We sell a 1/10-scale radio-controlled rock crawler and need a steering servo for it, which we will also sell as a spare. A contract maker of small geared drives will build it for our brand.

1. Volume is 100,000 a year. It is a mid-priced product: cost matters, but so do returns for stripped gears.
2. It fits our 2 mm tray from above, lead attached, through a 41 x 20.5 mm opening. Mounting holes are the standard pattern: 4.4 mm on 48.6 x 10 mm, open to the ends by 2.3 mm slots.
3. Room: 60 x 23 mm in plan above the tray, 20 mm above its top face including the shaft, and 30 mm below that face.
4. The steering arm needs the standard 25-tooth, 5.9 mm spline, 4 mm long, with an M3 thread. The shaft stands on the long centre line, 10.25 mm from the middle of the hole pattern.
5. It turns 90 degrees each way on pulses of 0.5 to 2.5 ms every 20 ms. A fault must not drive it past its own limits.
6. At 6 V: 60 degrees in 0.2 s unloaded, at least 1.1 N m at stall, and 1.8 kg moved on a 24 mm arm in normal steering.
7. It must take knocks of 2.0 N m from the wheels.
8. Free play at the shaft: 1 degree at most.
9. Supply is 4.8 to 6 V from the receiver, 3 A at most, through a JR plug on a lead of at least 250 mm.
10. Mass: 70 g at most.
11. It is used outdoors, in dust, damp air and wet grass.
12. An owner with a small screwdriver can open it and change a gear.
13. The maker assembles by hand, without shims or matched pieces. Tools for the housing must open in a straight pull, without slides.

## Design

**What the steering asks of the shaft**

Moving 1.8 kg on a 24 mm arm takes 1.8 x 9.81 x 0.024 = 0.42 N m. Stall must reach 1.1 N m, but the gears are sized by the 2.0 N m knock. Speed must be 300 degrees a second, or 50 rpm.

The opening limits the case to just under 41 x 20.5 mm. I take 40.7 x 20.3 at its widest, which leaves room for a 17 mm motor between 1.2 mm walls.

**Motor and ratio**

A brushed motor of 17 x 19 mm gives 7.7 mN m at 2.6 A and 17,000 rpm at 6 V. Lead, bridge and shunt leave it about 2.4 A and 7.1 mN m. With an estimated 66% efficiency in the gears, 1.1 N m needs a ratio of at least 235. At 15,700 rpm with the train's drag, 50 rpm allows at most 314. I choose 280:

- Stall: 0.0071 x 280 x 0.66 = 1.3 N m.
- Speed: 15,700 / 280 = 56 rpm, or 335 degrees a second.
- Rated torque: a third of stall, 0.43 N m, for the motor's heat.

The motor stands upright at the far end from the output. Lying down it would save a few millimetres of height, which nobody needs, and it would want a right-angle gear.

**Four stages folded along the case**

Three stages would be cheaper. Even at the lowest ratio of 235, with the last at 2.7:1, the other two would need 9.3:1 each. With 9-tooth pinions of module 0.3 their wheels would be 25 mm across, against 23 mm of room. So there are four stages: 9:51, 11:53, 10:38 and 10:27.

End to end, their centres add up to 8.9 + 9.5 + 9.5 + 11.1 = 39 mm before any wheel or motor radius. I fold them. The first and third gears turn on one centre pin, 11.1 mm from the output, and the second gear stands 9.5 mm beyond it. The motor's axis lies 0.6 mm short of the second gear's. A raised seat bridges the motor pinion and holds the second gear's lower bush. A flat on the seat lets the first wheel drop past with about 0.07 mm to spare, and the second wheel is a hat over the seat.

**Which teeth are steel**

At the knock the last mesh carries 2.0 / 0.0081 = 247 N. Root stress is force / (face x module x form factor), with a form factor of about 0.3:

- Output: 247 / (4.8 x 0.6 x 0.3) = 286 MPa. Nylon would strip. Hard-drawn brass, with a yield of about 310 MPa, is too close to call on a guessed form factor, but easy to broach, tap and hob.
- Third wheel: 98 / (2.2 x 0.4 x 0.3) = 371 MPa. This is too much for brass, so it is heat-treated 42CrMo4.
- Second wheel: 25 / (1.3 x 0.3 x 0.3) = 214 MPa, so brass.
- First wheel and motor pinion: about 60 MPa, so brass.

The other pinions are alloy steel. The second is hardened and ground, because its flanks are pressed hardest. Wheels and pinions are turned from bar and hobbed. Each of the three upper pinions has a toothed spigot that is pressed into its wheel.

**Shafts and bearings**

The centre pin is hardened bearing steel, 1.785 mm thick. The first pinion leaves only 0.54 mm between its 1.8 mm bore and its tooth roots, so the pin cannot grow much. I estimate 1,000 MPa of bending in it at the knock. Turned brass bushes carry the pin and the second gear's journals in the nylon.

The output runs in two 6 x 10 x 2.5 mm ball bearings. Their outer rings are pressed into the gear and the top cover. The inner rings slide on a post and on the shaft, so the cover lifts off without a puller.

**Position feedback and end stops**

The potentiometer sits under the output, on its axis. On the centre pin's gear it would turn 2.7 x 180 = 486 degrees, and its track has 220. A moulded nylon key with crush ribs joins it to the gear without play.

A 2 mm dowel in the output wheel meets two lugs of the top cover at 94 degrees each way, before the track ends at 110. At stall it presses with 1.3 / 0.0058 = 224 N on about 4 mm², or 56 MPa. The lugs cost nothing extra, but that is high for damp nylon and stays open until the end stop is reworked (item 7).

**A case in three pieces**

The gear deck lies well inside the case, between the motor and the gears. A one-piece tub could not be moulded around it, and a loose deck would add a fit between the gear seats. So the middle case is cored from both ends, with a cover above and below. All three are moulded in PA6-GF30 without slides, with 0.5 degrees of draft on the outer walls. Die-cast aluminium would add about 13 g to the 56 g budget and leave only 1 g under the limit of 70.

The moulds are tuned to hold each gear seat within 0.06 mm of its place from the centre pin's seat. This replaces shims.

**Lead, board and getting through the tray**

A board of 19.8 x 17.4 mm lies under the potentiometer. It ends each current pulse at 2.5 A. Cutting the duty when the motor's heat adds up is left to the firmware, which isn't written yet. The 290 mm lead has 24 AWG cores, which lose about 0.12 V at 2.4 A. Two inner wires go to the motor and three to the potentiometer; none crosses a moving joint.

A rubber grommet holds the lead. Outside it has only a low lip, up to 2.7 mm above the base. Tilted in lead first, with the lead pressed down and the 2 mm tray just above that lip, the case needs √(40.7² + 4.7²) = 40.97 mm of the 41 mm opening.

**Order of assembly and service**

1. With the middle case upside down, fit the potentiometer and the motor.
2. Turn it upright. Drive the motor screws, press in the bushes and centre pin, then drop in the first, output, second and third gears. Grease them.
3. Lower the top cover and turn the servo over onto it.
4. Solder the wires, seat board and grommet, and close the bottom cover with four 2 x 30 mm screws, which form their thread in the top cover.
5. Sweep the range and check neutral and current.

To change a gear, the owner takes off the steering arm, takes out the four screws and lifts the top cover.

**Check against the brief**

The model still has the 6 x 10 x 2.5 mm bearings, the brass output gear and the present seat tolerance and end stop, and it lacks the gaskets and the O-ring that items 7 and 11 call for.

1. Volume: met; every process suits 100,000 a year. Cost: not costed; to be quoted before release. Stripped gears: open with item 7.
2. Holes: met; 4.4 mm on 48.6 x 10 mm, with 2.3 mm slots. Tray: to be tested on moulded cases, as the tilt has only 0.03 mm to spare.
3. Room: met; 54.5 x 20.3 mm of 60 x 23 in plan, 17.5 mm of 20 above and 26.5 mm of 30 below.
4. Spline, thread and shaft position: met; 25 teeth, 5.9 mm across and 4 mm long, M3, 10.25 mm from the middle.
5. Travel: met by the mechanics, with stops at 94 degrees. The controller's firmware, which reads the pulses, is still to be written and tested, and that the lugs hold against a fault isn't shown: repeated stalls against them are to be tested.
6. Speed and stall: met by calculation, before the O-ring's drag; 0.18 s of 0.2, and 1.3 N m against 1.1. Steering load: to be tested with the O-ring of item 11 in place, as the rated 0.43 N m is only just above the 0.42 needed; the motor's heat with that drag has to be worked out first. It is for steering duty, not for minutes on end.
7. Knock: not shown for the output's teeth, at 286 MPa against about 310. Their roots have to be worked out for repeated knocks, and in a harder alloy, as the brass flanks will bed in and add play. The lower bearing takes 191 N from the mesh, against a static rating of 218. The push of a 24 mm arm can add 39 N, so at the worst angle this is missed and the bearing may run rough. At the end of travel the knock presses on a lug with 345 N, or about 86 MPa, which is to be tested. It also puts 345 x 7.0 / 9.9 = 244 N on the upper bearing, again over 218, and the arm's push can add 122 N. A servo saver in the linkage would spare them all. Before release the servo itself needs larger ball bearings, with static ratings of at least 191 + 39 = 230 N below and 244 + 122 = 366 N above. A wider upper one would take the place of the lugs and a wider lower one would reach the dowel's hole, so the end stop and its load on the bearings have to be worked out with them.
8. Play: to be tested, and missed at the worst seats. I estimate 0.9 degrees, of which the last mesh gives 0.03 / 8.1 = 0.0037 rad, or 0.21 degrees. Seats 0.06 mm too far apart add 2 x 0.06 x tan 25° / 8.1 = 0.0069 rad, or 0.40 degrees. Only 0.1 is left for that, or about 0.015 mm, which moulded nylon will hardly hold. So before release the seats need a narrower tolerance and the pins and bearings less play, to be worked out together.
9. Supply: met; 2.5 A of 3, JR plug, 290 mm against 250.
10. Mass: met at the 56 g budget, against 70. The pieces may add up to about 60 g, to be weighed with the new bearings and seals.
11. Dust and damp: to be tested. The grommet closes the lead's opening, but the lips and tongues lie behind only part of the seams. Wet grass: missed, as the seams and the shaft have no seals. Before release both seams need a gasket that also rings the screw holes, and the shaft an O-ring in the top cover. Their room at the 1.2 mm walls has to be worked out so that the upper seam's own faces still meet, as these set the gears' end float of 0.1 mm; the ring's drag comes off the rated 0.43 N m.
12. Gear change: met; four cross-recess screws free the cover, and all gears but the motor's pressed-on pinion lift out.
13. Assembly and tools: met; no shims, matched pieces or slides. About 3 in 1,000 may run tight, by estimate, and the final sweep must catch them.

design.py (build123d, millimetres) builds the pieces and their assembly, and ends with product, the parts list, where each made piece names the folder of its shop programs. Its other words: bodies: what moves as one, the first standing still; joins: how the copies of a body hold; joints: a tree, each at 0 in the pose drawn; flexible: thin and springy; stops: copies that meet at the end of a range; couples: gears, screws, belts and cables; cables: drawn only; order: each copy with the way it comes from, and how far; show: about six seconds of the product at work; in_place: wound, tied or threaded where it sits; yearly: how many are made in a year; spec: the ratings, loads, sizes and flows of such a product; drives: what moves each axis; tools: tool points with their payload; tolerances: datums, sizes and fits that matter, by piece. Part 1 of 2:

FILE: design.py
"""Standard-size RC steering servo: three-piece case, brushed motor, four spur stages, potentiometer and control board."""

import math
from collections import namedtuple

from build123d import *


UP = (Align.CENTER, Align.CENTER, Align.MIN)
DOWN = (Align.CENTER, Align.CENTER, Align.MAX)

# Case. Its three pieces share one origin, the middle of the base.
case_l, case_w, corner_r = 40.7, 20.3, 1.5  # at the lower seam, where it is widest
draft_deg = 0.5
lower_seam, upper_seam, shoulder_z, top_z = 4.5, 26.5, 35.8, 38.3
base_edge_r, edge_r = 0.6, 0.3
wall, floor, deck_t, inside_r = 1.2, 1.3, 1.5, 0.4
deck_z = 24.5  # the gear deck is sunk below the upper seam, which gives the gears their width
lip_h, lip_t, lip_play = 1.0, 0.9, 0.05  # locating lips at the seams
side_lips, end_lips = [(-11.9, 6.2), (5.0, 4.0)], [(-1, 0, 8.0), (1, -4.0, 1.8), (1, 4.0, 1.8)]  # (end,) middle and length, between the wheels
seam_room_l, seam_room_w = (size - 2 * (wall + (upper_seam - lower_seam) * math.tan(math.radians(draft_deg))) for size in (case_l, case_w))

# Axes
output_x = -10.25
output_centres, end_centres, motor_centres = 11.1, 9.5, 8.9
seat_zone = 0.12  # the moulds are tuned to hold each seat in this zone, measured from the centre pin's
centre_x = output_x + output_centres
end_x, motor_x = centre_x + end_centres, centre_x + motor_centres  # the second gear's axis lies beyond the motor's, so that the first wheel drops past its seat
travel, overtravel = 90, 4  # commanded each way from neutral, and on from there to the stops
stop_angle = travel + overtravel

# Top cover
crown_r, crown_draft, crown_corner_r = 9.45, 3, 0.8  # the raised top, round about the output
crown_foot_x, crown_brow_x = 16.7, 14.7  # its sloping end
boss_steps = [(13.6, 39.3), (11.0, 40.0)]  # diameter, height
boss_z = boss_steps[-1][1]
shaft_hole_d = 6.3
groove_x, groove_w, groove_r, groove_depth = 1.4, 1.0, 2.9, 0.35
panel_x0, panel_x1, panel_w, panel_r, panel_depth = 3.1, 13.9, 16.4, 1.0, 0.25
dimple_x, dimple_d, dimple_depth, pip_d = 5.1, 2.4, 0.2, 0.9
tab_span, tab_w, tab_t, tab_r = 54.5, 18.0, 2.5, 0.5
mount_x, mount_y, mount_d, mount_slot = 48.6, 10.0, 4.4, 2.3  # standard servo mounting pattern
rib_w, rib_h = 1.4, 3.0
pin_boss_d, bearing_boss_d = 5.6, 12.4
lug_y, lug_l, lug_core_at, lug_core_d, running_gap = 4.2, 4.5, (3.8, 7.0), 1.6, 0.3  # end stops

# Case screws
screw_x, screw_y = 17.7, 7.45
screw_d, screw_l, screw_thread_l, screw_head_d, screw_head_h, screw_pitch = 2.0, 30.0, 7.0, 3.4, 1.4, 0.6
screw_clear_d, pilot_d, pilot_depth, counterbore_d, counterbore_depth = 2.2, 1.7, 8.0, 3.6, 1.8
top_post_r, deck_post_r, middle_post_r, bottom_post_r = 1.85, 2.0, 2.1, 2.6

# Gear train, 280 : 1, greased, with steel pinions after the motor's. trim is taken off the radius of the tips, backlash off the teeth's thickness.
# With the play of pins and bearings the output has about 0.9 degrees of play, inside the feedback loop.
Teeth = namedtuple("Teeth", "module count shift trim backlash")
pressure_angle = 25  # for strong roots
motor_teeth, first_wheel_teeth = Teeth(0.3, 9, 0.45, 0.04, 0.03), Teeth(0.3, 51, -0.78, 0.01, 0.03)
first_pinion_teeth, second_wheel_teeth = Teeth(0.3, 11, 0.55, 0.04, 0.02), Teeth(0.3, 53, -0.88, 0.01, 0.04)
second_pinion_teeth, third_wheel_teeth = Teeth(0.4, 10, 0.4, 0.04, 0.015), Teeth(0.4, 38, -0.65, 0.04, 0.04)
third_pinion_teeth, output_teeth = Teeth(0.6, 10, 0.3, 0.03, 0.015), Teeth(0.6, 27, -0.3, 0.07, 0.015)
first_face, second_face, third_face, output_face = 1.0, 1.3, 2.2, 4.8
first_wheel_z, second_wheel_z, third_wheel_z, output_wheel_z = 24.75, 26.15, 33.2, 28.0  # undersides
first_bore, second_bore, third_bore = 3.4, 4.2, 5.5  # toothed spigots are pressed into the wheels
first_press, second_press, third_press = 0.04, 0.03, 0.045  # the second spigot is ground, the other two are turned
first_pinion_l, third_pinion_l, motor_pinion_l = 3.2, 7.6, 2.0
# A gear floats by thrust_gap over each face below it, and by end_float under the cover. At the ends of that, gears that overlap keep 0.2 apart.
spigot_proud, thrust_gap, end_float = 0.1, 0.05, 0.1
hat_d, hat_h, hat_bore, hat_roof = 9.4, 4.6, 7.0, 1.4  # the second wheel is a hat over its seat
edge_break, lead_in = 0.1, 0.3

# The first and third gear run on the centre pin, which is pressed into the deck's bush. The second pinion is cut on its shaft and runs in two bushes.
pin_bore, end_bore, deck_bore, pin_play = 1.8, 1.2, 1.76, 0.015
centre_pin_l, journal_l = 14.0, 1.5
bush_seat_d, bush_d, end_seat_d, end_bush_d, bush_l = 3.5, 3.54, 2.0, 2.02, 1.6  # a straight knurl on the bushes bites into the nylon
first_pinion_z = first_wheel_z - spigot_proud
second_pinion_z = second_wheel_z + hat_h - hat_roof - spigot_proud
third_pinion_z = first_pinion_z + first_pinion_l + thrust_gap
second_pinion_l = third_pinion_z + third_pinion_l - second_pinion_z  # from shoulder to shoulder
deck_bush_z, end_bush_z = first_pinion_z - thrust_gap - bush_l, second_pinion_z - thrust_gap - bush_l
top_bush_z = third_pinion_z + third_pinion_l + end_float
seat_d, seat_bore, seat_ceiling_z, seat_roof_z, seat_neck_d = 6.4, 4.2, 26.3, 27.5, 4.4  # raised seat over the motor pinion
seat_flat = 1.7  # from its axis, on the first wheel's side

# Output gear and its bearings (MR106). The outer rings are pressed into gear and cover; the inner rings slide on post and journal.
bearing_bore, bearing_d, bearing_w = 6.0, 10.0, 2.5
inner_ring_d, outer_ring_d, relief_d, relief_h = 7.1, 8.9, 8.6, 0.3
lower_bearing_z, upper_bearing_z, output_float = 26.2, 36.1, 0.1
journal_d, gear_seat_d = bearing_bore - 0.01, bearing_d - 0.01  # in brass
post_d, cover_seat_d = bearing_bore - 0.01, bearing_d - 0.03  # in nylon
post_foot_d, post_flat = 7.0, 3.15  # hollow post under the lower bearing
hub_d, collar_d, neck_d = 14.0, 6.5, 5.2
spline_d, spline_root_d, spline_count, spline_l, spline_z = 5.9, 5.3, 25, 4.0, 44.0  # 25T servo spline, a V serration
spline_chamfer = 0.35
spline_land = 0.07  # at tips and roots
arm_thread, arm_thread_l, arm_drill_d, arm_drill_l = 3.0, 7.0, 2.5, 8.5  # M3 for the arm's screw
stop_r, stop_d, stop_l, stop_depth, stop_hole_d, stop_hole_l = 5.8, 2.0, 6.0, 3.0, 1.98, 3.5  # the stop, an ISO 8734 dowel pressed into a reamed hole of the wheel
key_af, key_h, key_play, key_flats = 5.0, 1.3, 0.1, 5.1  # a hexagon in the gear's socket
key_rib_d, key_rib_pitch, key_press = 0.6, 1.8, 0.1  # crush ribs take all play out of the feedback
socket_h, socket_drill_d, socket_drill_l = 1.6, 5.1, 2.1  # with room for the broach's chips
key_z = lower_bearing_z + bearing_w + relief_h

# Motor. Its boss stands in a closed bore of the deck, and a peg in its face turns it to its screws.
motor_d, motor_l, motor_z = 17.0, 19.0, 22.2
motor_boss_d, motor_boss_h, motor_boss_play, motor_shaft_d, motor_pinion_bore, motor_pinion_z = 5.0, 1.5, 0.02, 1.5, 1.48, 24.0
motor_screw_y, motor_screw_d, motor_screw_l, motor_screw_clear, motor_thread_l = 5.5, 1.6, 4.0, 1.8, 3.0
motor_tag_y, motor_tag_l, armature_d, armature_l = 6.5, 1.5, 11.5, 9.0
motor_pad_d, motor_pad_w, peg_r, peg_d, peg_h, peg_play = 9.0, 4.0, 5.5, 1.4, 1.0, 0.1

# Potentiometer
pot_d, pot_h, pot_bush_d, pot_bush_h, pot_shaft_d, blade_t = 12.0, 5.5, 4.5, 1.2, 3.0, 1.2
pot_plate_w, pot_plate_l, pot_lug_r, pot_lug_h = 7.0, 8.0, 7.25, 5.5
pot_play, pot_ring_d, pot_ring_h = 0.1, 14.0, 4.0
pot_screw_r, pot_screw_angle, pot_screw_l, pot_screw_head_d, pot_boss_d = 7.8, 40, 5.0, 5.5, 4.2
pot_boss_h = pot_h - 0.2  # short, so that the screw's head bears on the potentiometer
pot_z = deck_z - deck_t
pot_screw_at = (output_x + pot_screw_r * math.cos(math.radians(pot_screw_angle)), pot_screw_r * math.sin(math.radians(pot_screw_angle)))

# Control board, and what holds it
board_x0, board_x1, board_w, board_t, board_z, board_gap, board_play = -18.9, 0.9, 17.4, 1.0, 7.0, 0.25, 0.2
lead_pad_x, lead_pad_d, motor_pad_x, motor_pad_y, pad_pitch, wire_pad_d = -13.9, 0.9, -1.5, 1.05, 2.0, 0.7
pot_pad_x = output_x - pot_lug_r
partition_x, partition_t, ledge_x, ledge_t, ledge_y = 0.4, 1.2, -13.4, 1.1, 7.6
tongue_y = 7.95
tongues = [(ledge_x, 3.0, board_z), (-1.0, 3.0, board_z), (14.2, 1.4, lower_seam + lip_h)]  # middle, length, top

# Lead
core_d, wire_d = 1.3, 0.8
notch_w, notch_h = 6.0, lower_seam - floor  # in the bottom cover
grommet_w, grommet_r, grommet_flange, grommet_flange_h = 8.0, 0.5, 1.3, 4.2
grommet_lip, grommet_lip_h = 1.2, 1.4  # outside it has only a lip under the lead, so that the servo tilts into a 41 x 20.5 opening in a 2 mm tray
lead_z = floor + grommet_lip_h
grommet_squeeze, lead_grip = 0.4, 0.2  # squeezed in the notch, tight on the lead over its whole length, and bonded to it with cyanoacrylate
plug_l, plug_w, plug_t, plug_pitch = 14.0, 7.9, 2.7, 2.54  # JR servo plug
contact_l, contact_w, plug_nose = 11.0, 1.7, 1.0
hank_at, hank_roll = (-89.5, 4.7, 5.6), 28
hank_loops, hank_r, hank_lane = [(-20.0, 2.4), (16.0, 1.3)], 5.4, 1.4
plug_at = (-4.0, 0.0, -1.5)  # its rear end, in the hank
tie_d, tie_turns, tie_pitch, tie_w, tie_h = 1.7, 3, 1.9, 10.6, 8.0


def slope(degrees):
    return math.tan(math.radians(degrees))


def facing_down(z):
    return Plane((0, 0, z), x_dir=(1, 0, 0), z_dir=(0, 0, -1))


def case_outline(z, inset=0.0):
    """The case's outline at height z, or one that lies further in."""
    inset += abs(z - lower_seam) * slope(draft_deg)
    with BuildSketch(Plane.XY.offset(z)) as outline:
        RectangleRounded(case_l - 2 * inset, case_w - 2 * inset, max(corner_r - inset, 0.3))
    return outline.sketch


def room(z_mouth, z_end, post_r, closed=True):
    """The inside of the case between two heights, with a screw post left in each corner."""
    inset = wall + abs(z_mouth - lower_seam) * slope(draft_deg)
    with BuildPart() as post:
        for z in (z_mouth, z_end):
            r = post_r + abs(z - z_mouth) * slope(draft_deg)
            with BuildSketch(Plane.XY.offset(z)):
                with Locations((screw_x + post_r, screw_y + post_r)):
                    RectangleRounded(2 * (post_r + r), 2 * (post_r + r), r)
        loft(ruled=True)
        mirror(about=Plane.XZ)
        mirror(about=Plane.YZ)
    with BuildPart() as part:
        with BuildSketch(Plane.XY.offset(z_mouth)):
            Rectangle(case_l - 2 * inset, case_w - 2 * inset)
        extrude(amount=z_end - z_mouth, taper=draft_deg)
        add(post.part, mode=Mode.SUBTRACT)
        uprights = [edge for edge in part.edges() if edge.bounding_box().size.Z > floor and
                    max(abs(edge.center().X) - screw_x, abs(edge.center().Y) - screw_y) > post_r / 4]
        fillet(uprights, inside_r + edge_break)
        if closed:
            fillet(part.edges().group_by(Axis.Z)[-1 if z_end > z_mouth else 0], inside_r)
    return part.part


def crown(inset, z0, z1):
    """The raised top between two heights, or the hollow that lies so far inside it."""
    r = crown_r - inset - (z0 - shoulder_z) * slope(crown_draft)
    outward = Vector(top_z - shoulder_z, 0, crown_foot_x - crown_brow_x).normalized()
    with BuildPart() as part:
        with BuildSketch(Plane.XY.offset(z0)):
            with Locations((output_x, 0)):
                Circle(r)
                Rectangle(case_l, 2 * r, align=(Align.MIN, Align.CENTER))
        extrude(amount=z1 - z0, taper=crown_draft)
        split(bisect_by=Plane(Vector(crown_foot_x, 0, shoulder_z) - outward * inset, z_dir=outward), keep=Keep.BOTTOM)
        end = part.faces().sort_by(Axis.X)[-1]
        fillet(end.edges().sort_by(Axis.Y)[::3], crown_corner_r)
        fillet(part.edges().group_by(Axis.Z)[-1], edge_r)
    return part.part


def drafted_hole(z_mouth, z_end, d, chamfer_by=0.0, angle=0.0):
    """A cored hole on the z axis, d across at its end, with a lead-in at its mouth."""
    way = math.copysign(1, z_end - z_mouth)
    r = d / 2 + abs(z_end - z_mouth) * slope(angle)
    mouth = [(r + chamfer_by, z_mouth), (r, z_mouth + way * chamfer_by)] if chamfer_by else [(r, z_mouth)]
    return turned([(0, z_mouth), *mouth, (d / 2, z_end), (0, z_end)])


def turned(profile):
    """A solid of revolution about z from its (radius, z) corners."""
    with BuildPart() as part:
        with BuildSketch(Plane.XZ):
            with BuildLine():
                Polyline(profile, close=True)
            make_face()
        revolve(axis=Axis.Z)
    return part.part


def make_top_cover():
    ceiling_z, crown_ceiling_z = shoulder_z - wall, top_z - floor
    tab_z, pin_boss_z = upper_seam + tab_t, top_bush_z + spigot_proud
    with BuildPart() as cover:
        extrude(case_outline(upper_seam), shoulder_z - upper_seam, taper=draft_deg)
        fillet(cover.edges().group_by(Axis.Z)[-1], edge_r)
        add(crown(0, shoulder_z, top_z))
        for d, z in boss_steps:
            with BuildSketch(Plane.XY.offset(top_z)):
                with Locations((output_x, 0)):
                    Circle(d / 2)
            extrude(amount=z - top_z, taper=crown_draft)
            fillet(cover.edges().group_by(Axis.Z)[-1], edge_r / 2)
        # cross groove, with its arc over the centre pin
        with BuildSketch(Plane.XY.offset(top_z)):
            with Locations((groove_x, 0)):
                Circle(groove_r + groove_w / 2)
                Rectangle(case_w, case_w, align=(Align.MIN, Align.CENTER), mode=Mode.SUBTRACT)
                Rectangle(groove_w, case_w)
                Circle(groove_r - groove_w / 2, mode=Mode.SUBTRACT)
                Rectangle(groove_w, 2 * groove_r - groove_w, align=(Align.MIN, Align.CENTER), mode=Mode.SUBTRACT)
        extrude(amount=-groove_depth, mode=Mode.SUBTRACT)
        # label panel and dimple
        with BuildSketch(Plane.XY.offset(top_z)):
            with Locations(((panel_x0 + panel_x1) / 2, 0)):
                RectangleRounded(panel_x1 - panel_x0, panel_w, panel_r)
        extrude(amount=-panel_depth, mode=Mode.SUBTRACT)
        with Locations((dimple_x, 0, top_z - panel_depth)):
            Cone(dimple_d / 2 - dimple_depth, dimple_d / 2, dimple_depth, align=DOWN, mode=Mode.SUBTRACT)
            Cylinder(pip_d / 2, dimple_depth, align=DOWN)
        # mounting tabs and their ribs
        with BuildSketch(Plane.XY.offset(upper_seam)):
            RectangleRounded(tab_span, tab_w, tab_r)
        extrude(amount=tab_t, taper=draft_deg)
        with BuildSketch(Plane.XZ):
            root = case_l / 2 - wall / 2
            Polygon((-tab_span / 2 + tab_r, tab_z), (tab_span / 2 - tab_r, tab_z), (root, tab_z + rib_h), (-root, tab_z + rib_h), align=None)
        extrude(amount=rib_w / 2, both=True)
        with BuildSketch(Plane.XY.offset(upper_seam)):
            with GridLocations(mount_x, mount_y, 2, 2):
                Circle(mount_d / 2)
            with GridLocations(tab_span, mount_y, 2, 2):
                Rectangle(tab_span - mount_x, mount_slot)
        extrude(amount=tab_t, mode=Mode.SUBTRACT)
        # gear room, with bosses for the bearing and the pins
        add(room(upper_seam, ceiling_z, top_post_r, closed=False), mode=Mode.SUBTRACT)
        add(crown(wall, ceiling_z, crown_ceiling_z), mode=Mode.SUBTRACT)
        with BuildSketch(facing_down(crown_ceiling_z)):
            with Locations((output_x, 0)):
                Circle(bearing_boss_d / 2)
        extrude(amount=crown_ceiling_z - upper_bearing_z, taper=draft_deg)
        with BuildSketch(facing_down(crown_ceiling_z)):
            with Locations((centre_x, 0), (end_x, 0)):
                Circle(pin_boss_d / 2)
        extrude(amount=crown_ceiling_z - pin_boss_z, taper=draft_deg)
        # seats and pilot holes
        seat_z = upper_bearing_z + bearing_w
        with Locations((output_x, 0)):
            add(drafted_hole(upper_bearing_z, seat_z, cover_seat_d, lead_in), mode=Mode.SUBTRACT)
            add(drafted_hole(seat_z, seat_z + relief_h, relief_d), mode=Mode.SUBTRACT)
            add(drafted_hole(seat_z, boss_z, shaft_hole_d, angle=draft_deg), mode=Mode.SUBTRACT)
        with Locations((centre_x, 0), (end_x, 0)):
            add(drafted_hole(pin_boss_z, top_bush_z + bush_l, bush_seat_d, lead_in / 2), mode=Mode.SUBTRACT)
        with GridLocations(2 * screw_x, 2 * screw_y, 2, 2):
            add(drafted_hole(upper_seam, upper_seam + pilot_depth, pilot_d, lead_in), mode=Mode.SUBTRACT)
        # two cored lugs with a round bed for the stop pin, clear of the bearing's way and of the third wheel
        lug_z = output_wheel_z + output_face + running_gap
        with BuildSketch(Plane.XY.offset(lug_z)):
            with Locations(Location((output_x, 0), -overtravel)):
                with Locations((stop_d / 4, lug_y)):
                    Rectangle(lug_l, crown_r, align=Align.MIN)
                with Locations((0, stop_r)):
                    Circle(stop_d / 2, mode=Mode.SUBTRACT)
            Rectangle(case_l, 2 * crown_r - wall, mode=Mode.INTERSECT)
            with Locations((output_x, 0)):
                Circle((bearing_d + pot_play) / 2, mode=Mode.SUBTRACT)
                with Locations(lug_core_at):
                    Circle(lug_core_d / 2, mode=Mode.SUBTRACT)
            with Locations((centre_x, 0)):
                Circle(tip_d(third_wheel_teeth) / 2 + running_gap, mode=Mode.SUBTRACT)
            mirror(about=Plane.XZ)
        extrude(amount=crown_ceiling_z - lug_z)
    return cover.part


def lead_notch():
    with BuildPart() as notch:
        with Locations((-(case_l - wall) / 2, 0, lower_seam)):
            Box(2 * wall, notch_w, notch_h, align=DOWN)
    return notch.part


def raised_seat():
    """It bridges the motor pinion and holds the end bush. Its flat opens it where the first wheel meshes, and lets that wheel drop past."""
    top = end_bush_z + bush_l - spigot_proud
    with BuildPart() as seat:
        add(turned([(0, deck_z), (seat_d / 2, deck_z), (seat_d / 2, seat_roof_z), (seat_neck_d / 2, seat_roof_z), (seat_neck_d / 2, top), (0, top)]))
        split(bisect_by=Plane((-seat_flat, 0, seat_roof_z), z_dir=(1, 0, -slope(draft_deg))), keep=Keep.TOP)
        add(drafted_hole(top, end_bush_z, end_seat_d, lead_in / 2), mode=Mode.SUBTRACT)
    return seat.part


def lip_outline(z, inset, outset):
    """The lips at height z: inset is taken off their ends and inner faces, outset is added toward the wall."""
    thick = lip_t - inset + outset
    x, y = (size / 2 - lip_play + outset - thick / 2 for size in (seam_room_l, seam_room_w))
    with BuildSketch(Plane.XY.offset(z)) as outline:
        for middle, length in side_lips:
            with Locations((middle, -y), (middle, y)):
                Rectangle(length - 2 * inset, thick)
        for end, middle, length in end_lips:
            with Locations((end * x, middle)):
                Rectangle(thick, length - 2 * inset)
    return outline.sketch


def make_middle_case():
    ledge_z = board_z + board_t + board_play
    with BuildPart() as case:
        extrude(case_outline(lower_seam), upper_seam - lower_seam, taper=draft_deg)
        add(room(lower_seam, pot_z, middle_post_r), mode=Mode.SUBTRACT)
        add(room(upper_seam, deck_z, deck_post_r), mode=Mode.SUBTRACT)
        # lips that locate the top cover, each on a buttress
        lean = (upper_seam - deck_z) * slope(draft_deg)
        extrude(lip_outline(deck_z, -lean, wall / 2), upper_seam - deck_z, taper=draft_deg)
        extrude(lip_outline(upper_seam, 0, 0), lip_h, taper=draft_deg)
        chamfer(case.edges().group_by(Axis.Z)[-1], edge_r / 2)
        # post of the lower bearing
        with Locations((output_x, 0, deck_z)):
            Cylinder(post_foot_d / 2, lower_bearing_z - deck_z, align=UP)
        with Locations((output_x + post_flat, 0, deck_z)):
            Box(wall, post_foot_d, lower_bearing_z - deck_z, align=(Align.MIN, Align.CENTER, Align.MIN), mode=Mode.SUBTRACT)
        with Locations((output_x, 0, lower_bearing_z)):
            Cylinder(post_d / 2, bearing_w, align=UP)
        chamfer(case.edges().group_by(Axis.Z)[-1], lead_in)
        with Locations((end_x, 0)):
            add(raised_seat())
        # pocket of the potentiometer, with a gap for its terminal plate and a boss for its screw
        with BuildSketch(facing_down(pot_z)):
            with Locations((output_x, 0)):
                Circle(pot_ring_d / 2)
        extrude(amount=pot_ring_h, taper=draft_deg)
        with Locations((*pot_screw_at, pot_z)):
            Cone(pot_boss_d / 2 - pot_boss_h * slope(draft_deg), pot_boss_d / 2, pot_boss_h, align=DOWN)
        with Locations(pot_screw_at):
            add(drafted_hole(pot_z - pot_boss_h, pot_z, pilot_d, edge_r / 2), mode=Mode.SUBTRACT)
        with Locations((output_x, 0)):
            add(drafted_hole(pot_z - pot_h, pot_z, pot_d + pot_play, angle=draft_deg), mode=Mode.SUBTRACT)
            add(drafted_hole(pot_z, pot_z + pot_bush_h + pot_play, pot_bush_d + pot_play, lead_in), mode=Mode.SUBTRACT)
            add(drafted_hole(pot_z, key_z, pot_shaft_d + 2 * pot_play, angle=draft_deg), mode=Mode.SUBTRACT)
        with BuildSketch(facing_down(pot_z)):
            with Locations((output_x, 0)):
                Rectangle(pot_plate_l, pot_plate_w + pot_play, align=(Align.MAX, Align.CENTER))
        extrude(amount=pot_ring_h, taper=-draft_deg, mode=Mode.SUBTRACT)
        # partition beside the motor and two ledges: they keep the board on its tongues
        with BuildSketch(facing_down(pot_z)):
            reach = case_w / 2 - wall / 2
            with Locations((partition_x, 0)):
                Rectangle(partition_t, 2 * reach)
            with Locations(*[(ledge_x, side * (ledge_y + reach) / 2) for side in (-1, 1)]):
                Rectangle(ledge_t, reach - ledge_y)
        extrude(amount=pot_z - ledge_z, taper=draft_deg)
        # motor pad with its peg, and the boss of the centre pin's bush
        with BuildSketch(facing_down(pot_z)):
            with Locations((motor_x, 0)):
                Circle(motor_pad_d / 2)
                SlotCenterToCenter(2 * motor_screw_y, motor_pad_w, rotation=90)
                SlotCenterPoint((peg_r / 2, 0), (peg_r, 0), 2 * peg_d)
            with Locations((centre_x, 0)):
                Circle(pin_boss_d / 2)
        extrude(amount=pot_z - motor_z)
        with Locations((motor_x + peg_r, 0)):
            add(turned([(0, motor_z - peg_h), *rim(peg_d, motor_z - peg_h, motor_z, lead_in, 0), (0, motor_z)]))
        with Locations((centre_x, 0)):
            add(drafted_hole(deck_z, deck_bush_z, bush_seat_d, lead_in / 2), mode=Mode.SUBTRACT)
        with Locations((motor_x, 0)):
            add(drafted_hole(motor_z, motor_z + motor_boss_h + pot_play, motor_boss_d + motor_boss_play, lead_in), mode=Mode.SUBTRACT)
            add(drafted_hole(motor_z, seat_ceiling_z, seat_bore, angle=draft_deg), mode=Mode.SUBTRACT)
        with Locations((motor_x, -motor_screw_y), (motor_x, motor_screw_y)):
            add(drafted_hole(motor_z, deck_z, motor_screw_clear), mode=Mode.SUBTRACT)
        with GridLocations(2 * screw_x, 2 * screw_y, 2, 2):
            add(drafted_hole(lower_seam, upper_seam, screw_clear_d, angle=draft_deg), mode=Mode.SUBTRACT)
    return case.part


def make_bottom_cover():
    with BuildPart() as cover:
        extrude(case_outline(lower_seam), -lower_seam, taper=draft_deg)
        fillet(cover.edges().group_by(Axis.Z)[0], base_edge_r)
        add(room(lower_seam, floor, bottom_post_r), mode=Mode.SUBTRACT)
        add(lead_notch(), mode=Mode.SUBTRACT)
        with Locations((motor_x, 0)):  # two posts give way to the motor
            add(drafted_hole(lower_seam, motor_z - motor_l - running_gap, motor_d + running_gap, angle=draft_deg), mode=Mode.SUBTRACT)
        # tongues that locate in the middle case; the tall ones carry the board
        face = case_w / 2 - wall - lip_play
        for x, length, z in tongues:
            with BuildSketch(Plane.XY.offset(floor)):
                with Locations(*[(x, side * (tongue_y + face + wall / 2) / 2) for side in (-1, 1)]):
                    Rectangle(length, face + wall / 2 - tongue_y)
            extrude(amount=lower_seam - floor, taper=draft_deg)
            with BuildSketch(Plane.XY.offset(lower_seam)):
                lean = (lower_seam - floor) * slope(draft_deg)
                with Locations(*[(x, side * (tongue_y + lean + face) / 2) for side in (-1, 1)]):
                    Rectangle(length - 2 * lean, face - tongue_y - lean)
            extrude(amount=z - lower_seam, taper=draft_deg)
            tips = cover.edges(Select.LAST).filter_by(Axis.X).group_by(Axis.Z)[-1].sort_by(Axis.Y)
            chamfer([tips[0], tips[-1]], edge_r / 2)
        with GridLocations(2 * screw_x, 2 * screw_y, 2, 2):
            add(drafted_hole(0, counterbore_depth, counterbore_d, angle=draft_deg), mode=Mode.SUBTRACT)
            add(drafted_hole(0, lower_seam, screw_clear_d, angle=draft_deg), mode=Mode.SUBTRACT)
    return cover.part


def tip_d(teeth):
    return teeth.module * (teeth.count + 2 + 2 * teeth.shift) - 2 * teeth.trim


def tooth_outline(teeth):
    """Involute teeth, one of them on +x. They reach just past the blank, whose rim forms the tips."""
    angle, pitch = math.radians(pressure_angle), 2 * math.pi / teeth.count
    pitch_r = teeth.module * teeth.count / 2
    base_r, root_r, out_r = pitch_r * math.cos(angle), pitch_r - teeth.module * (1.25 - teeth.shift), tip_d(teeth) / 2 + 0.01
    thickness = teeth.module * (math.pi / 2 + 2 * teeth.shift * math.tan(angle)) - teeth.backlash
    start_r = max(base_r, root_r)

    def half(r):
        roll = math.acos(min(base_r / r, 1))
        return thickness / (2 * pitch_r) + math.tan(angle) - angle - math.tan(roll) + roll

    def at(r, turn):
        return r * math.cos(turn), r * math.sin(turn)

    flank = [start_r + (out_r - start_r) * (i / 4) ** 1.5 for i in range(5)]
    with BuildSketch() as outline:
        with BuildLine():
            for k in range(teeth.count):
                turn, foot, tip = k * pitch, half(start_r), half(out_r)
                for side in (-1, 1):
                    Spline([at(r, turn + side * half(r)) for r in flank])
                    if root_r < start_r:
                        Line(at(root_r, turn + side * foot), at(start_r, turn + side * foot))
                ThreePointArc(at(out_r, turn - tip), at(out_r, turn), at(out_r, turn + tip))
                ThreePointArc(at(root_r, turn + foot), at(root_r, turn + pitch / 2), at(root_r, turn + pitch - foot))
        make_face()
    return outline.sketch


def rim(d, z0, z1, low=edge_break, high=edge_break):
    """Corners of an outside diameter from z0 up to z1, with its chamfers."""
    r = d / 2
    return [*([(r - low, z0)] if low else []), (r, z0 + low), (r, z1 - high), *([(r - high, z1)] if high else [])]


def bore(d, z1, z0, high=edge_break, low=edge_break):
    """Corners of a bore from z1 down to z0, with its chamfers."""
    r = d / 2
    return [*([(r + high, z1)] if high else []), (r, z1 - high), (r, z0 + low), *([(r + low, z0)] if low else [])]


def pinion_rim(teeth, length, spigot_d, wheel_t):
    """Corners of a pinion whose lower end is turned down to a toothed spigot for its wheel."""
    spigot_l = wheel_t + spigot_proud
    return [*rim(spigot_d, 0, spigot_l, high=0), *rim(tip_d(teeth), spigot_l, length, low=0)]


def bored_pinion(teeth, length, spigot_d, wheel_t):
    with BuildPart() as part:
        add(turned([*pinion_rim(teeth, length, spigot_d, wheel_t), *bore(pin_bore, length, 0)]))
        extrude(tooth_outline(teeth), length, mode=Mode.INTERSECT)
    return part.part


def flat_wheel(teeth, face, bore_d):
    with BuildPart() as part:
        add(turned([*rim(tip_d(teeth), 0, face), *bore(bore_d, face, 0)]))
        extrude(tooth_outline(teeth), face, mode=Mode.INTERSECT)
    return part.part


def make_motor_pinion():
    return flat_wheel(motor_teeth, motor_pinion_l, motor_pinion_bore)


def make_first_wheel():
    return flat_wheel(first_wheel_teeth, first_face, first_bore)


def make_first_pinion():
    return bored_pinion(first_pinion_teeth, first_pinion_l, first_bore + first_press, first_face)


def make_second_wheel():
    roof_z = hat_h - hat_roof
    with BuildPart() as wheel:
        add(turned([*rim(tip_d(second_wheel_teeth), 0, second_face), *rim(hat_d, second_face, hat_h, 0, lead_in),
                    *bore(second_bore, hat_h, roof_z, low=0), *bore(hat_bore, roof_z, 0, 0, lead_in)]))
        extrude(tooth_outline(second_wheel_teeth), hat_h, mode=Mode.INTERSECT)
    return wheel.part


def make_second_pinion():
    """With a journal at each end; z = 0 is its lower shoulder."""
    top = second_pinion_l + journal_l
    with BuildPart() as part:
        add(turned([(0, -journal_l), *rim(end_bore - pin_play, -journal_l, 0, lead_in / 2, 0),
                    *pinion_rim(second_pinion_teeth, second_pinion_l, second_bore + second_press, hat_roof),
                    *rim(pin_bore - pin_play, second_pinion_l, top, 0, lead_in / 2), (0, top)]))
        extrude(tooth_outline(second_pinion_teeth), top, both=True, mode=Mode.INTERSECT)
    return part.part


def make_third_wheel():
    return flat_wheel(third_wheel_teeth, third_face, third_bore)


def make_third_pinion():
    return bored_pinion(third_pinion_teeth, third_pinion_l, third_bore + third_press, third_face)


# Heights on the output gear, from its underside
output_h = spline_z - lower_bearing_z
hub_h = output_wheel_z - lower_bearing_z
wheel_top = hub_h + output_face
collar_top = upper_bearing_z - output_float - lower_bearing_z
journal_top = upper_bearing_z + bearing_w - lower_bearing_z
neck_top = output_h - spline_l
recess_h = bearing_w + relief_h


def spline_corners():
    """The serration, anticlockwise from the tooth on +x."""
    pitch, tip, root = 2 * math.pi / spline_count, spline_land / spline_d, spline_land / spline_root_d
    tooth = [(spline_d, -tip), (spline_d, tip), (spline_root_d, pitch / 2 - root), (spline_root_d, pitch / 2 + root)]
    return [(d / 2 * math.cos(k * pitch + turn), d / 2 * math.sin(k * pitch + turn)) for k in range(spline_count) for d, turn in tooth]


def make_output_gear():
    drilled = recess_h + socket_drill_l
    with BuildPart() as gear:
        add(turned([*rim(hub_d, 0, hub_h, lead_in, 0), *rim(tip_d(output_teeth), hub_h, wheel_top, lead_in / 2, lead_in / 2),
                    *rim(collar_d, wheel_top, collar_top, 0, 0), *rim(journal_d, collar_top, journal_top, 0, lead_in),
                    *rim(neck_d, journal_top, neck_top, 0, 0), *rim(spline_d, neck_top, output_h, 0, spline_chamfer),
                    *bore(arm_thread, output_h, output_h - arm_thread_l, edge_break, 0),
                    *bore(arm_drill_d, output_h - arm_thread_l, output_h - arm_drill_l, 0, 0),
                    (0, output_h - arm_drill_l - arm_drill_d / 2 * slope(20)), (0, drilled + socket_drill_d / 2 * slope(20)),
                    *bore(socket_drill_d, drilled, recess_h, 0, 0), *bore(relief_d, recess_h, bearing_w, 0, 0), *bore(gear_seat_d, bearing_w, 0, 0, lead_in)]))
        extrude(tooth_outline(output_teeth), output_h, mode=Mode.INTERSECT)
        with BuildSketch(Plane.XY.offset(neck_top)):
            Circle(collar_d / 2)
            Polygon(*spline_corners(), align=None, mode=Mode.SUBTRACT)
        extrude(amount=spline_l, mode=Mode.SUBTRACT)
        with BuildSketch(Plane.XY.offset(recess_h)):  # socket for the potentiometer's key
            RegularPolygon(key_af / 2, 6, major_radius=False)
        extrude(amount=socket_h, mode=Mode.SUBTRACT)
        with Locations((stop_r, 0)):  # hole for the stop pin, behind a tooth that never meshes
            end = wheel_top - stop_hole_l
            add(turned([(0, wheel_top), *bore(stop_hole_d, wheel_top, end, low=0), (0, end - stop_hole_d / 2 * slope(31))]), mode=Mode.SUBTRACT)
    return gear.part


def make_centre_pin():
    return turned([(0, 0), *rim(pin_bore - pin_play, 0, centre_pin_l, lead_in / 2, lead_in / 2), (0, centre_pin_l)])


def knurled_bush(d, bore_d, mouth):
    # the knurl is drawn smooth
    return turned([*rim(d, 0, bush_l), *bore(bore_d, bush_l, 0, mouth, edge_break)])


def make_pin_bush():
    return knurled_bush(bush_d, pin_bore, 2 * edge_break)


def make_deck_bush():
    return knurled_bush(bush_d, deck_bore, edge_break)


def make_end_bush():
    return knurled_bush(end_bush_d, end_bore, edge_break)


def make_pot_key():
    with BuildPart() as key:
        with BuildSketch():
            RegularPolygon((key_af - key_play) / 2, 6, major_radius=False)
        extrude(amount=key_h)
        chamfer(key.edges().group_by(Axis.Z)[-1], lead_in)
        Box(key_flats, key_af, key_h, align=UP, mode=Mode.INTERSECT)  # a flat keeps the gate's scar out of the fit
        Box(pot_shaft_d + key_play, blade_t + key_play, key_h, align=UP, mode=Mode.SUBTRACT)
        # crush ribs, each with its lead-in: outside for the gear's socket, inside for the blade
        r, outer_h = key_rib_d / 2, key_h - lead_in
        with GridLocations(key_rib_pitch, key_af + key_press - key_rib_d, 2, 2):
            add(turned([(0, 0), *rim(key_rib_d, 0, outer_h, 0, r / 2), (0, outer_h)]))
        with GridLocations(key_rib_pitch, blade_t - key_press + key_rib_d, 2, 2):
            add(turned([(0, 0), *rim(key_rib_d, 0, key_h, r / 2, 0), (0, key_h)]))
    return key.part


def make_grommet():
    """Along x, with the outside of the case's wall at x = 0 and the lead at z = 0."""
    with BuildPart() as grommet:
        with BuildSketch(Plane.YZ):
            with Locations((0, notch_h / 2 - grommet_lip_h)):
                Rectangle(notch_w + grommet_squeeze, notch_h + grommet_squeeze)
        extrude(amount=wall + lip_play)
        with BuildSketch(Plane.YZ.offset(wall + lip_play)):
            with Locations((0, grommet_flange_h / 2 - grommet_lip_h)):
                RectangleRounded(grommet_w, grommet_flange_h, grommet_r)
        extrude(amount=grommet_flange)
        with BuildSketch(Plane.YZ) as lip:
            Rectangle(grommet_w, grommet_lip_h, align=(Align.CENTER, Align.MAX))
            fillet(lip.vertices().group_by(Axis.Y)[0], grommet_r)
        extrude(amount=-grommet_lip)
        with BuildSketch(Plane.YZ):
            SlotCenterToCenter(2 * core_d, core_d - lead_grip)
        extrude(amount=wall + lip_play + grommet_flange, both=True, mode=Mode.SUBTRACT)
    return grommet.part


notch_r = middle_post_r + board_gap
board_holes = {"lead": [(lead_pad_x, k * pad_pitch) for k in (-1, 0, 1)],
               "motor": [(motor_pad_x, side * motor_pad_y) for side in (-1, 1)],
               "pot": [(pot_pad_x, k * pad_pitch) for k in (-1, 0, 1)]}


def make_control_board():
    with BuildPart() as board:
        with BuildSketch():
            with Locations(((board_x0 + board_x1) / 2, 0)):
                Rectangle(board_x1 - board_x0, board_w)
            with Locations(*[(-screw_x - notch_r, side * (screw_y + notch_r)) for side in (-1, 1)]):
                RectangleRounded(4 * notch_r, 4 * notch_r, notch_r, mode=Mode.SUBTRACT)
            with Locations(*board_holes["lead"]):
                Circle(lead_pad_d / 2, mode=Mode.SUBTRACT)
            with Locations(*board_holes["motor"], *board_holes["pot"]):
                Circle(wire_pad_d / 2, mode=Mode.SUBTRACT)
        extrude(amount=board_t)
    return board.part


# Bought parts


def make_motor_can():
    with BuildPart() as can:
        Cylinder(motor_d / 2, motor_l, align=DOWN)
        fillet(can.edges().group_by(Axis.Z)[-1], 0.8)
        Cylinder(motor_boss_d / 2, motor_boss_h, align=UP)
        chamfer(can.edges().group_by(Axis.Z)[-1], lead_in)
        with Locations((0, 0, -motor_l)):
            Cylinder(motor_boss_d / 2, motor_boss_h, align=DOWN)
        with Locations((0, -motor_tag_y, -motor_l), (0, motor_tag_y, -motor_l)):
            Box(1.5, 0.3, motor_tag_l, align=DOWN)
        with Locations((0, 0, -motor_l)):
            Cylinder(motor_shaft_d / 2 + 0.02, motor_l + motor_boss_h, align=UP, mode=Mode.SUBTRACT)
        with Locations((0, 0, -motor_l / 2 - 1)):  # the room between the magnets
            Cylinder(armature_d / 2 + 0.25, motor_l - 5, mode=Mode.SUBTRACT)
        with Locations((0, -motor_screw_y), (0, motor_screw_y)):
            Cylinder(motor_screw_d / 2, motor_thread_l, align=DOWN, mode=Mode.SUBTRACT)
        with Locations((peg_r, 0)):
            Cylinder((peg_d + peg_play) / 2, 2 * peg_h, align=DOWN, mode=Mode.SUBTRACT)
    return can.part


def make_motor_rotor():
    end = motor_pinion_z + motor_pinion_l - motor_z
    with BuildPart() as rotor:
        add(turned([(0, end_float - motor_l), *rim(motor_shaft_d, end_float - motor_l, end), (0, end)]))
        with BuildSketch(Plane.XY.offset(-(motor_l + armature_l) / 2)):  # three wound poles
            Circle(armature_d / 2)
            with PolarLocations(armature_d / 2, 3):
                Rectangle(armature_d / 2, 1.2, mode=Mode.SUBTRACT)
        extrude(amount=armature_l)
        with Locations((0, 0, -(motor_l + armature_l) / 2)):  # commutator
            Cylinder(motor_shaft_d, 3, align=DOWN)
    return rotor.part


def make_pot_body():
    with BuildPart() as pot:
        Cylinder(pot_d / 2, pot_h, align=DOWN)
        chamfer(pot.edges().group_by(Axis.Z)[-1], lead_in)
        Cylinder(pot_bush_d / 2, pot_bush_h, align=UP)
        with Locations((0, 0, -2)):
            Box(pot_plate_l - pot_play, pot_plate_w, 1, align=(Align.MAX, Align.CENTER, Align.MAX))
        with Locations(*[(-pot_lug_r, k * pad_pitch, -pot_lug_h) for k in (-1, 0, 1)]):
            Box(0.3, 1.2, pot_lug_h - 2.5, align=UP)
        with Locations((0, 0, pot_bush_h)):
            Cylinder(pot_shaft_d / 2 + 0.02, pot_h, align=DOWN, mode=Mode.SUBTRACT)
    return pot.part


def make_pot_shaft():
    foot, shoulder = pot_bush_h - pot_h + end_float, key_z - pot_z
    with BuildPart() as shaft:
        add(turned([(0, foot), *rim(pot_shaft_d, foot, shoulder + key_h, high=lead_in), (0, shoulder + key_h)]))
        with Locations(*[(0, side * (blade_t + pot_shaft_d) / 2, shoulder) for side in (-1, 1)]):
            Box(2 * pot_shaft_d, pot_shaft_d, key_h, align=UP, mode=Mode.SUBTRACT)
    return shaft.part


def make_bearing_inner():
    return turned([*rim(inner_ring_d, 0, bearing_w, 0, 0), *bore(bearing_bore, bearing_w, 0)])


def make_bearing_outer():
    """The outer ring, with the balls and their cage as a band."""
    band = 2 * edge_break
    return turned([*rim(bearing_d, 0, bearing_w), *bore(outer_ring_d, bearing_w, bearing_w - band, 0, 0),
                   *bore(inner_ring_d + 0.04, bearing_w - band, band, 0, 0), *bore(outer_ring_d, band, 0, 0, 0)])


def make_stop_pin():
    with BuildPart() as pin:
        add(turned([(0, 0), (stop_d / 2 - edge_break, 0), (stop_d / 2, 0.35), (stop_d / 2, stop_l), (0, stop_l)]))
        fillet(pin.edges().sort_by(Axis.Z)[-1], 0.08 * stop_d)
    return pin.part


def pan_head_screw(d, length, head_d, head_h):
    with BuildPart() as screw:
        Cylinder(d / 2, length, align=DOWN)
        chamfer(screw.edges().group_by(Axis.Z)[0], d / 8)
        Cylinder(head_d / 2, head_h, align=UP)
        fillet(screw.edges().group_by(Axis.Z)[-1], head_h / 2)
        with BuildSketch(Plane.XY.offset(head_h)):
            Rectangle(d, d / 4)
            Rectangle(d / 4, d)
        extrude(amount=-0.7 * head_h, mode=Mode.SUBTRACT)
    return screw.part


def make_case_screw():
    return pan_head_screw(screw_d, screw_l, screw_head_d, screw_head_h)


def make_motor_screw():
    return pan_head_screw(motor_screw_d, motor_screw_l, 2 * motor_screw_d, 1.3)


def make_pot_screw():
    with BuildPart() as screw:
        add(pan_head_screw(screw_d, pot_screw_l, screw_head_d, screw_head_h))
        Cylinder(pot_screw_head_d / 2, 0.4, align=UP)
    return screw.part


def make_plug_housing():
    """The wires enter at z = 0; two bevelled edges key it."""
    with BuildPart() as housing:
        Box(plug_w, plug_t, plug_l, align=UP)
        chamfer(housing.edges().filter_by(Axis.Z).group_by(Axis.Y)[0], 0.5)
        with GridLocations(plug_pitch, 0, 3, 1):
            Box(contact_w, contact_w, plug_l - plug_nose, align=UP, mode=Mode.SUBTRACT)
            Box(1.0, 1.0, plug_l, align=UP, mode=Mode.SUBTRACT)
        with Locations(*[(k * plug_pitch, plug_t / 2, plug_l / 2) for k in (-1, 0, 1)]):
            Box(contact_w - 0.3, plug_t / 2, 3.0, mode=Mode.SUBTRACT)
    return housing.part


def make_plug_contact():
    with BuildPart() as contact:
        Box(contact_w, contact_w, contact_l, align=UP)
        Cylinder(core_d / 2, contact_l / 3, align=UP, mode=Mode.SUBTRACT)
        with Locations((0, 0, contact_l)):
            Box(0.64, 0.64, contact_l / 2, align=DOWN, mode=Mode.SUBTRACT)
    return contact.part


def make_tie():
    """Wound about x."""
    steps = 12 * tie_turns
    turns = [math.radians(30 * k + 250) for k in range(steps + 1)]
    with BuildPart() as tie:
        with BuildLine() as path:
            Spline([(tie_pitch * (k - steps / 2) / 12, tie_w / 2 * math.cos(t), tie_h / 2 * math.sin(t)) for k, t in enumerate(turns)])
        with BuildSketch(Plane(path.line @ 0, z_dir=path.line % 0)):
            Circle(tie_d / 2)
        sweep(is_frenet=True)
    return tie.part


# The ways of the wires

hank = Location(hank_at, (hank_roll, 0, 0))
plug_place = hank * Location(Plane(plug_at, x_dir=(0, 0, 1), z_dir=(-1, 0, 0)))
contact_z = plug_l - plug_nose - contact_l


def way(point, direction):
    return ["frame", [round(v, 2) for v in point], [round(v, 3) for v in Vector(direction).normalized()]]


def in_hank(u, v, w, heading):
    turn = math.radians(heading)
    return way((hank * Location((u, v, w))).position, (Rotation(hank_roll, 0, 0) * Location((math.cos(turn), math.sin(turn), 0))).position)


def lead_way(k):
    """One core of the lead from the board to the plug: k is 1 for orange, 0 for red, -1 for brown."""
    bend = 3 * core_d
    points = [way((lead_pad_x, -k * pad_pitch, board_z), (0, 0, -1)), way((lead_pad_x, -k * pad_pitch, lead_z + bend), (0, 0, -1)),
              way((lead_pad_x - bend, -k * core_d, lead_z), (-1, 0, 0)),
              way((-case_l / 2 - grommet_lip, -k * core_d, lead_z), (-1, 0, 0))]
    for x, z, rise, roll in [(-29.5, 8.0, 1.1, 90), (-38.5, 13.0, 0, 90), (-52, 8.8, -0.4, 80), (-62, 4.9, -0.3, 55)]:
        points.append(way((x, -k * core_d * math.sin(math.radians(roll)), z + k * core_d * math.cos(math.radians(roll))), (-1, 0, rise)))
    w = k * core_d
    points.append(in_hank(17, -hank_r, w, 178))
    for lap in (0, 1):
        r, lane = hank_r - lap * hank_lane, (2 - lap) * hank_lane
        loops = [[(u - r * math.sin(math.radians(h)), v + r * math.cos(math.radians(h)), h) for h in headings]
                 for (u, v), headings in zip(hank_loops, [(140, 90, 35, -18), (20, -35, -90, -140, -185)])]
        for u, v, heading in [(0, -lane, 180), (-13, -lane - 2.9, 180), *loops[0], (0, lane, 0), *loops[1]]:
            points.append(in_hank(u, v, w, heading))
    points.append(in_hank(4, plug_at[1], w, 178))
    points.append(in_hank(plug_at[0], plug_at[1], plug_at[2] + k * plug_pitch, 180))
    points.append(in_hank(plug_at[0] - contact_z - contact_l / 3, plug_at[1], plug_at[2] + k * plug_pitch, 180))
    return points


def motor_way(side, pad):
    z, r = motor_z - motor_l - motor_tag_l + wire_d / 2, 3 * wire_d + 0.05
    return [way((motor_x - 0.75, side * motor_tag_y, z), (-1, 0, 0)), way((pad[0] + r, pad[1], z), (-1, 0, 0)),
            way((*pad, z + r), (0, 0, 1)), way((*pad, board_z), (0, 0, 1))]


def pot_way(k):
    """With a loop of slack, so that the board can be soldered outside the case."""
    y, z0, z1 = k * pad_pitch, board_z + board_t, pot_z - pot_lug_h
    r = 3 * wire_d + 0.05
    return [way((pot_pad_x, y, z1), (0, 0, -1)), way((pot_pad_x + r, y, z1 - r), (1, 0, 0)), way((output_x - r, y, (z0 + z1) / 2 + r), (1, 0, 0)),
            way((output_x, y, (z0 + z1) / 2), (0, 0, -1)), way((output_x - r, y, (z0 + z1) / 2 - r), (-1, 0, 0)),
            way((pot_pad_x + r, y, z0 + r), (-1, 0, 0)), way((pot_pad_x, y, z0), (0, 0, -1))]


def half_tooth(teeth):
    return 180 / teeth.count

if __name__ == "__main__":
    bush, inner_ring, outer_ring = make_pin_bush(), make_bearing_inner(), make_bearing_outer()
    case_screw, motor_screw, contact = make_case_screw(), make_motor_screw(), make_plug_contact()
    assembly = Compound(children=[
        Location((0, 0, 0)) * make_middle_case(),  # Middle case-1
        Location((0, 0, 0)) * make_top_cover(),  # Top cover-1
        Location((0, 0, 0)) * make_bottom_cover(),  # Bottom cover-1
        Location((output_x, 0, lower_bearing_z), (0, 0, 180)) * make_output_gear(),  # Output gear-1
        Location((output_x - stop_r, 0, output_wheel_z + output_face - stop_depth)) * make_stop_pin(),  # Stop pin-1
        Location((output_x, 0, key_z)) * make_pot_key(),  # Potentiometer key-1
        *[Location((output_x, 0, z)) * inner_ring for z in (lower_bearing_z, upper_bearing_z)],  # Bearing inner ring
        *[Location((output_x, 0, z)) * outer_ring for z in (lower_bearing_z, upper_bearing_z)],  # Bearing outer ring
        Location((centre_x, 0, third_pinion_z + third_pinion_l), (180, 0, 0)) * make_third_pinion(),  # Third pinion-1
        Location((centre_x, 0, third_wheel_z + third_face), (180, 0, 0)) * make_third_wheel(),  # Third wheel-1
        Location((end_x, 0, second_pinion_z), (0, 0, half_tooth(second_pinion_teeth))) * make_second_pinion(),  # Second pinion-1
        Location((end_x, 0, second_wheel_z)) * make_second_wheel(),  # Second wheel-1
        Location((centre_x, 0, first_pinion_z)) * make_first_pinion(),  # First pinion-1
        Location((centre_x, 0, first_wheel_z)) * make_first_wheel(),  # First wheel-1
        Location((motor_x, 0, motor_pinion_z)) * make_motor_pinion(),  # Motor pinion-1
        Location((centre_x, 0, deck_bush_z)) * make_centre_pin(),  # Centre pin-1
        Location((centre_x, 0, deck_bush_z)) * make_deck_bush(),  # Deck bush-1
        Location((end_x, 0, end_bush_z)) * make_end_bush(),  # End bush-1
        *[Location((x, 0, top_bush_z + bush_l), (180, 0, 0)) * bush for x in (centre_x, end_x)],  # Pin bush
        Location((motor_x, 0, motor_z)) * make_motor_can(),  # Motor can-1
        Location((motor_x, 0, motor_z)) * make_motor_rotor(),  # Motor rotor-1
        *[Location((motor_x, side * motor_screw_y, deck_z)) * motor_screw for side in (-1, 1)],  # Motor screw
        Location((output_x, 0, pot_z)) * make_pot_body(),  # Potentiometer-1
        Location((output_x, 0, pot_z)) * make_pot_shaft(),  # Potentiometer shaft-1
        Location((*pot_screw_at, pot_z - pot_h), (180, 0, 0)) * make_pot_screw(),  # Potentiometer screw-1
        Location((0, 0, board_z)) * make_control_board(),  # Control board-1
        Location((-case_l / 2, 0, lead_z)) * make_grommet(),  # Grommet-1
        *[Location((i * screw_x, j * screw_y, counterbore_depth), (180, 0, 0)) * case_screw for i in (-1, 1) for j in (-1, 1)],  # Case screw
        plug_place * make_plug_housing(),  # Plug housing-1
        *[plug_place * Location((k * plug_pitch, 0, contact_z)) * contact for k in (-1, 0, 1)],  # Plug contact
        hank * make_tie(),  # Lead tie-1
    ])

MOTOR = "brushed DC motor 17 x 19, 6 V, 17000 rpm, 2.6 A and 7.7 mN m at stall"
POT = "servo potentiometer 12 mm, 5k linear, 220 degrees"
BEARING = "ball bearing MR106, 6 x 10 x 2.5, clearance MC5"
PLUG = "JR servo plug for DC power and signal, 3-way, 2.54 pitch, 6 V 3 A"
Z = [0, 0, 1]


def made(folder, material, finish):
    return {"folder": folder, "material": material, "finish": finish}


def hinge(name, x, z, **more):
    return {"name": name, "type": "hinge", "on": "frame", "moves": name, "at": [x, 0, z], "axis": Z, **more}


def mesh(follows, drive, pinion_teeth, wheel_teeth, between):
    return {"follows": follows, "drive": drive, "ratio": -wheel_teeth.count / pinion_teeth.count, "between": between}


def gear_seats(centre_z, output_z, output_d, *others):
    """Tolerances of a case piece: its datums are the upper seam, the centre pin's seat and the output's. Other seats are (x, z, diameter)."""
    return {"datums": [[0, (seam_room_w + wall) / 2, upper_seam], [centre_x, bush_seat_d / 2, centre_z], [output_x, output_d / 2, output_z]],
            "features": [{"at": [x, 0, z], "d": d, "position": seat_zone} for x, z, d in [(output_x, output_z, output_d), *others]]}


def from_above(*copies, travel=15):
    return {"put": list(copies), "from": [0, 0, 1], "travel": travel}


def from_below(*copies, travel=15):
    return {"put": list(copies), "from": [0, 0, -1], "travel": travel}


product = {
    "name": "RC steering servo",
    "yearly": 100000,
    "pieces": {
        "Top cover": made("top_cover", "PA6-GF30", "#1d1e20 plastic"),
        "Middle case": made("middle_case", "PA6-GF30", "#1d1e20 plastic"),
        "Bottom cover": made("bottom_cover", "PA6-GF30", "#1d1e20 plastic"),
        "Output gear": made("output_gear", "brass C360", "brass"),
        "Third wheel": made("third_wheel", "alloy steel 42CrMo4", "steel"),
        "Third pinion": made("third_pinion", "alloy steel 42CrMo4", "steel"),
        "Second wheel": made("second_wheel", "brass C360", "brass"),
        "Second pinion": made("second_pinion", "alloy steel 42CrMo4", "steel"),
        "First wheel": made("first_wheel", "brass C360", "brass"),
        "First pinion": made("first_pinion", "alloy steel 42CrMo4", "steel"),
        "Motor pinion": made("motor_pinion", "brass C360", "brass"),
        "Centre pin": made("centre_pin", "bearing steel 100Cr6", "steel"),
        "Deck bush": made("deck_bush", "brass C360", "brass"),
        "Pin bush": made("pin_bush", "brass C360", "brass"),
        "End bush": made("end_bush", "brass C360", "brass"),
        "Potentiometer key": made("pot_key", "PA6", "black plastic"),
        "Grommet": made("grommet", "rubber NBR", "black rubber"),
        "Control board": made("control_board", "FR4", "green plastic"),
        "Motor can": {"bought": MOTOR, "material": "steel", "finish": "zinc steel", "grams": 12,
                      "threads": [{"male": False, "d": motor_screw_d, "pitch": 0.35, "from": [0, y, 0], "to": [0, y, -motor_thread_l]} for y in (-motor_screw_y, motor_screw_y)]},
        "Motor rotor": {"bought": MOTOR, "material": "steel", "finish": "steel", "grams": 5},
        "Potentiometer": {"bought": POT, "material": "steel", "finish": "zinc steel", "grams": 1.8},
        "Potentiometer shaft": {"bought": POT, "material": "brass", "finish": "brass", "grams": 0.6},
        "Bearing inner ring": {"bought": BEARING, "material": "bearing steel", "finish": "steel", "grams": 0.2},
        "Bearing outer ring": {"bought": BEARING, "material": "bearing steel", "finish": "steel", "grams": 0.4},
        "Stop pin": {"bought": "hardened dowel pin 2 m6 x 6, steel, ISO 8734", "material": "hardened steel, 60 HRC", "finish": "ground steel", "grams": 0.15},
        "Motor screw": {"bought": "ISO7045 M1.6x4"},  # set with threadlocker
        "Case screw": {"bought": "thread-forming screw for plastics 2 x 30, small pan head, cross recess", "material": "steel", "finish": "blackened steel", "grams": 0.8,
                       "threads": [{"male": True, "d": screw_d, "pitch": -screw_pitch, "from": [0, 0, screw_thread_l - screw_l], "to": [0, 0, -screw_l]}]},
        "Potentiometer screw": {"bought": "thread-forming screw for plastics 2 x 5, washer head, cross recess", "material": "steel", "finish": "zinc steel", "grams": 0.25,
                                "threads": [{"male": True, "d": screw_d, "pitch": -screw_pitch, "from": [0, 0, 0], "to": [0, 0, -pot_screw_l]}]},
        "Plug housing": {"bought": PLUG, "material": "PA6", "finish": "black plastic", "grams": 0.25},
        "Plug contact": {"bought": PLUG, "material": "phosphor bronze", "finish": "gold", "grams": 0.06},
        "Lead tie": {"bought": "plastic-coated twist tie 1.7 x 90", "material": "PVC", "finish": "white plastic", "grams": 0.3, "flexible": True},
    },
    "bodies": {
        "frame": ["Middle case-1"],
        "output": ["Output gear-1", "Stop pin-1", "Potentiometer key-1", "Potentiometer shaft-1", "Bearing outer ring-1", "Bearing inner ring-2"],
        "third gear": ["Third pinion-1", "Third wheel-1"],
        "second gear": ["Second pinion-1", "Second wheel-1"],
        "first gear": ["First pinion-1", "First wheel-1"],
        "rotor": ["Motor rotor-1", "Motor pinion-1"],
    },
    "joins": [
        ["First pinion-1", "First wheel-1", "press"], ["Second pinion-1", "Second wheel-1", "press"], ["Third pinion-1", "Third wheel-1", "press"],
        ["Motor pinion-1", "Motor rotor-1", "press"], ["Stop pin-1", "Output gear-1", "press"],
        ["Potentiometer key-1", "Output gear-1", "press"], ["Potentiometer key-1", "Potentiometer shaft-1", "press"],
        ["Centre pin-1", "Deck bush-1", "press"], ["Deck bush-1", "Middle case-1", "press"], ["End bush-1", "Middle case-1", "press"],
        ["Pin bush-1", "Top cover-1", "press"], ["Pin bush-2", "Top cover-1", "press"],
        ["Bearing outer ring-1", "Output gear-1", "press"], ["Bearing outer ring-2", "Top cover-1", "press"],
    ],
    "joints": [
        hinge("output", output_x, upper_bearing_z, range=[-stop_angle, stop_angle]),
        hinge("third gear", centre_x, third_wheel_z),
        hinge("second gear", end_x, second_wheel_z + hat_h),
        hinge("first gear", centre_x, first_wheel_z),
        hinge("rotor", motor_x, motor_z),
    ],
    "stops": [{"joint": "output", "at": at, "between": ["Stop pin-1", "Top cover-1"]} for at in (-stop_angle, stop_angle)],
    "couples": [
        mesh("third gear", "output", third_pinion_teeth, output_teeth, ["Third pinion-1", "Output gear-1"]),
        mesh("second gear", "third gear", second_pinion_teeth, third_wheel_teeth, ["Second pinion-1", "Third wheel-1"]),
        mesh("first gear", "second gear", first_pinion_teeth, second_wheel_teeth, ["First pinion-1", "Second wheel-1"]),
        mesh("rotor", "first gear", motor_teeth, first_wheel_teeth, ["Motor pinion-1", "First wheel-1"]),
    ],
    # Lead, bridge and shunt leave the motor 2.4 A and 7.1 mN m at stall: x 280 x 0.66 that is 1.3 N m, and a third of it is rated.
    # With the train's drag it runs at 15700 rpm, which is 335 degrees a second.
    "drives": [{"joint": "output", "by": ["Motor can-1", "Motor rotor-1"], "rated": 0.43, "peak": 1.3, "speed": 335, "brake": False}],
    "tools": [{"on": "Output gear-1", "at": [output_x, 0, spline_z], "payload_kg": 1.8}],  # it acts 24 mm out, on an arm that the user fits
    # Supply: 4.8 to 6 V, 2.5 A at most, from the receiver by the red and brown cores (24 AWG) to J1. Taking it away stops the servo.
    # Logic: 3.3 V, 10 mA, from the regulator U2, for the controller U1 and the potentiometer.
    # Command: pulses on the orange core, by J1 and R1 to U1.
    # Motor: from the bridge Q1, Q2, Q5, Q6 (5 A) by J2 and two wires. It drives, coasts or brakes on its low side; no state shorts the supply.
    # Current: from the shunt R6 to U1's comparator, which ends each pulse at 2.5 A, also when the motor reverses at speed.
    # Position: the potentiometer's ends and wiper by three wires and J3 to U1's converter input.
    "cables": [
        *[{"d": core_d, "finish": finish, "through": lead_way(k)} for k, finish in ((1, "#e07818 plastic"), (0, "#c02c1c plastic"), (-1, "#4a2a20 plastic"))],
        *[{"d": wire_d, "finish": "red plastic", "through": motor_way(side, pad)} for side, pad in zip((-1, 1), board_holes["motor"])],
        *[{"d": wire_d, "finish": "red plastic", "through": pot_way(k)} for k in (-1, 0, 1)],
    ],
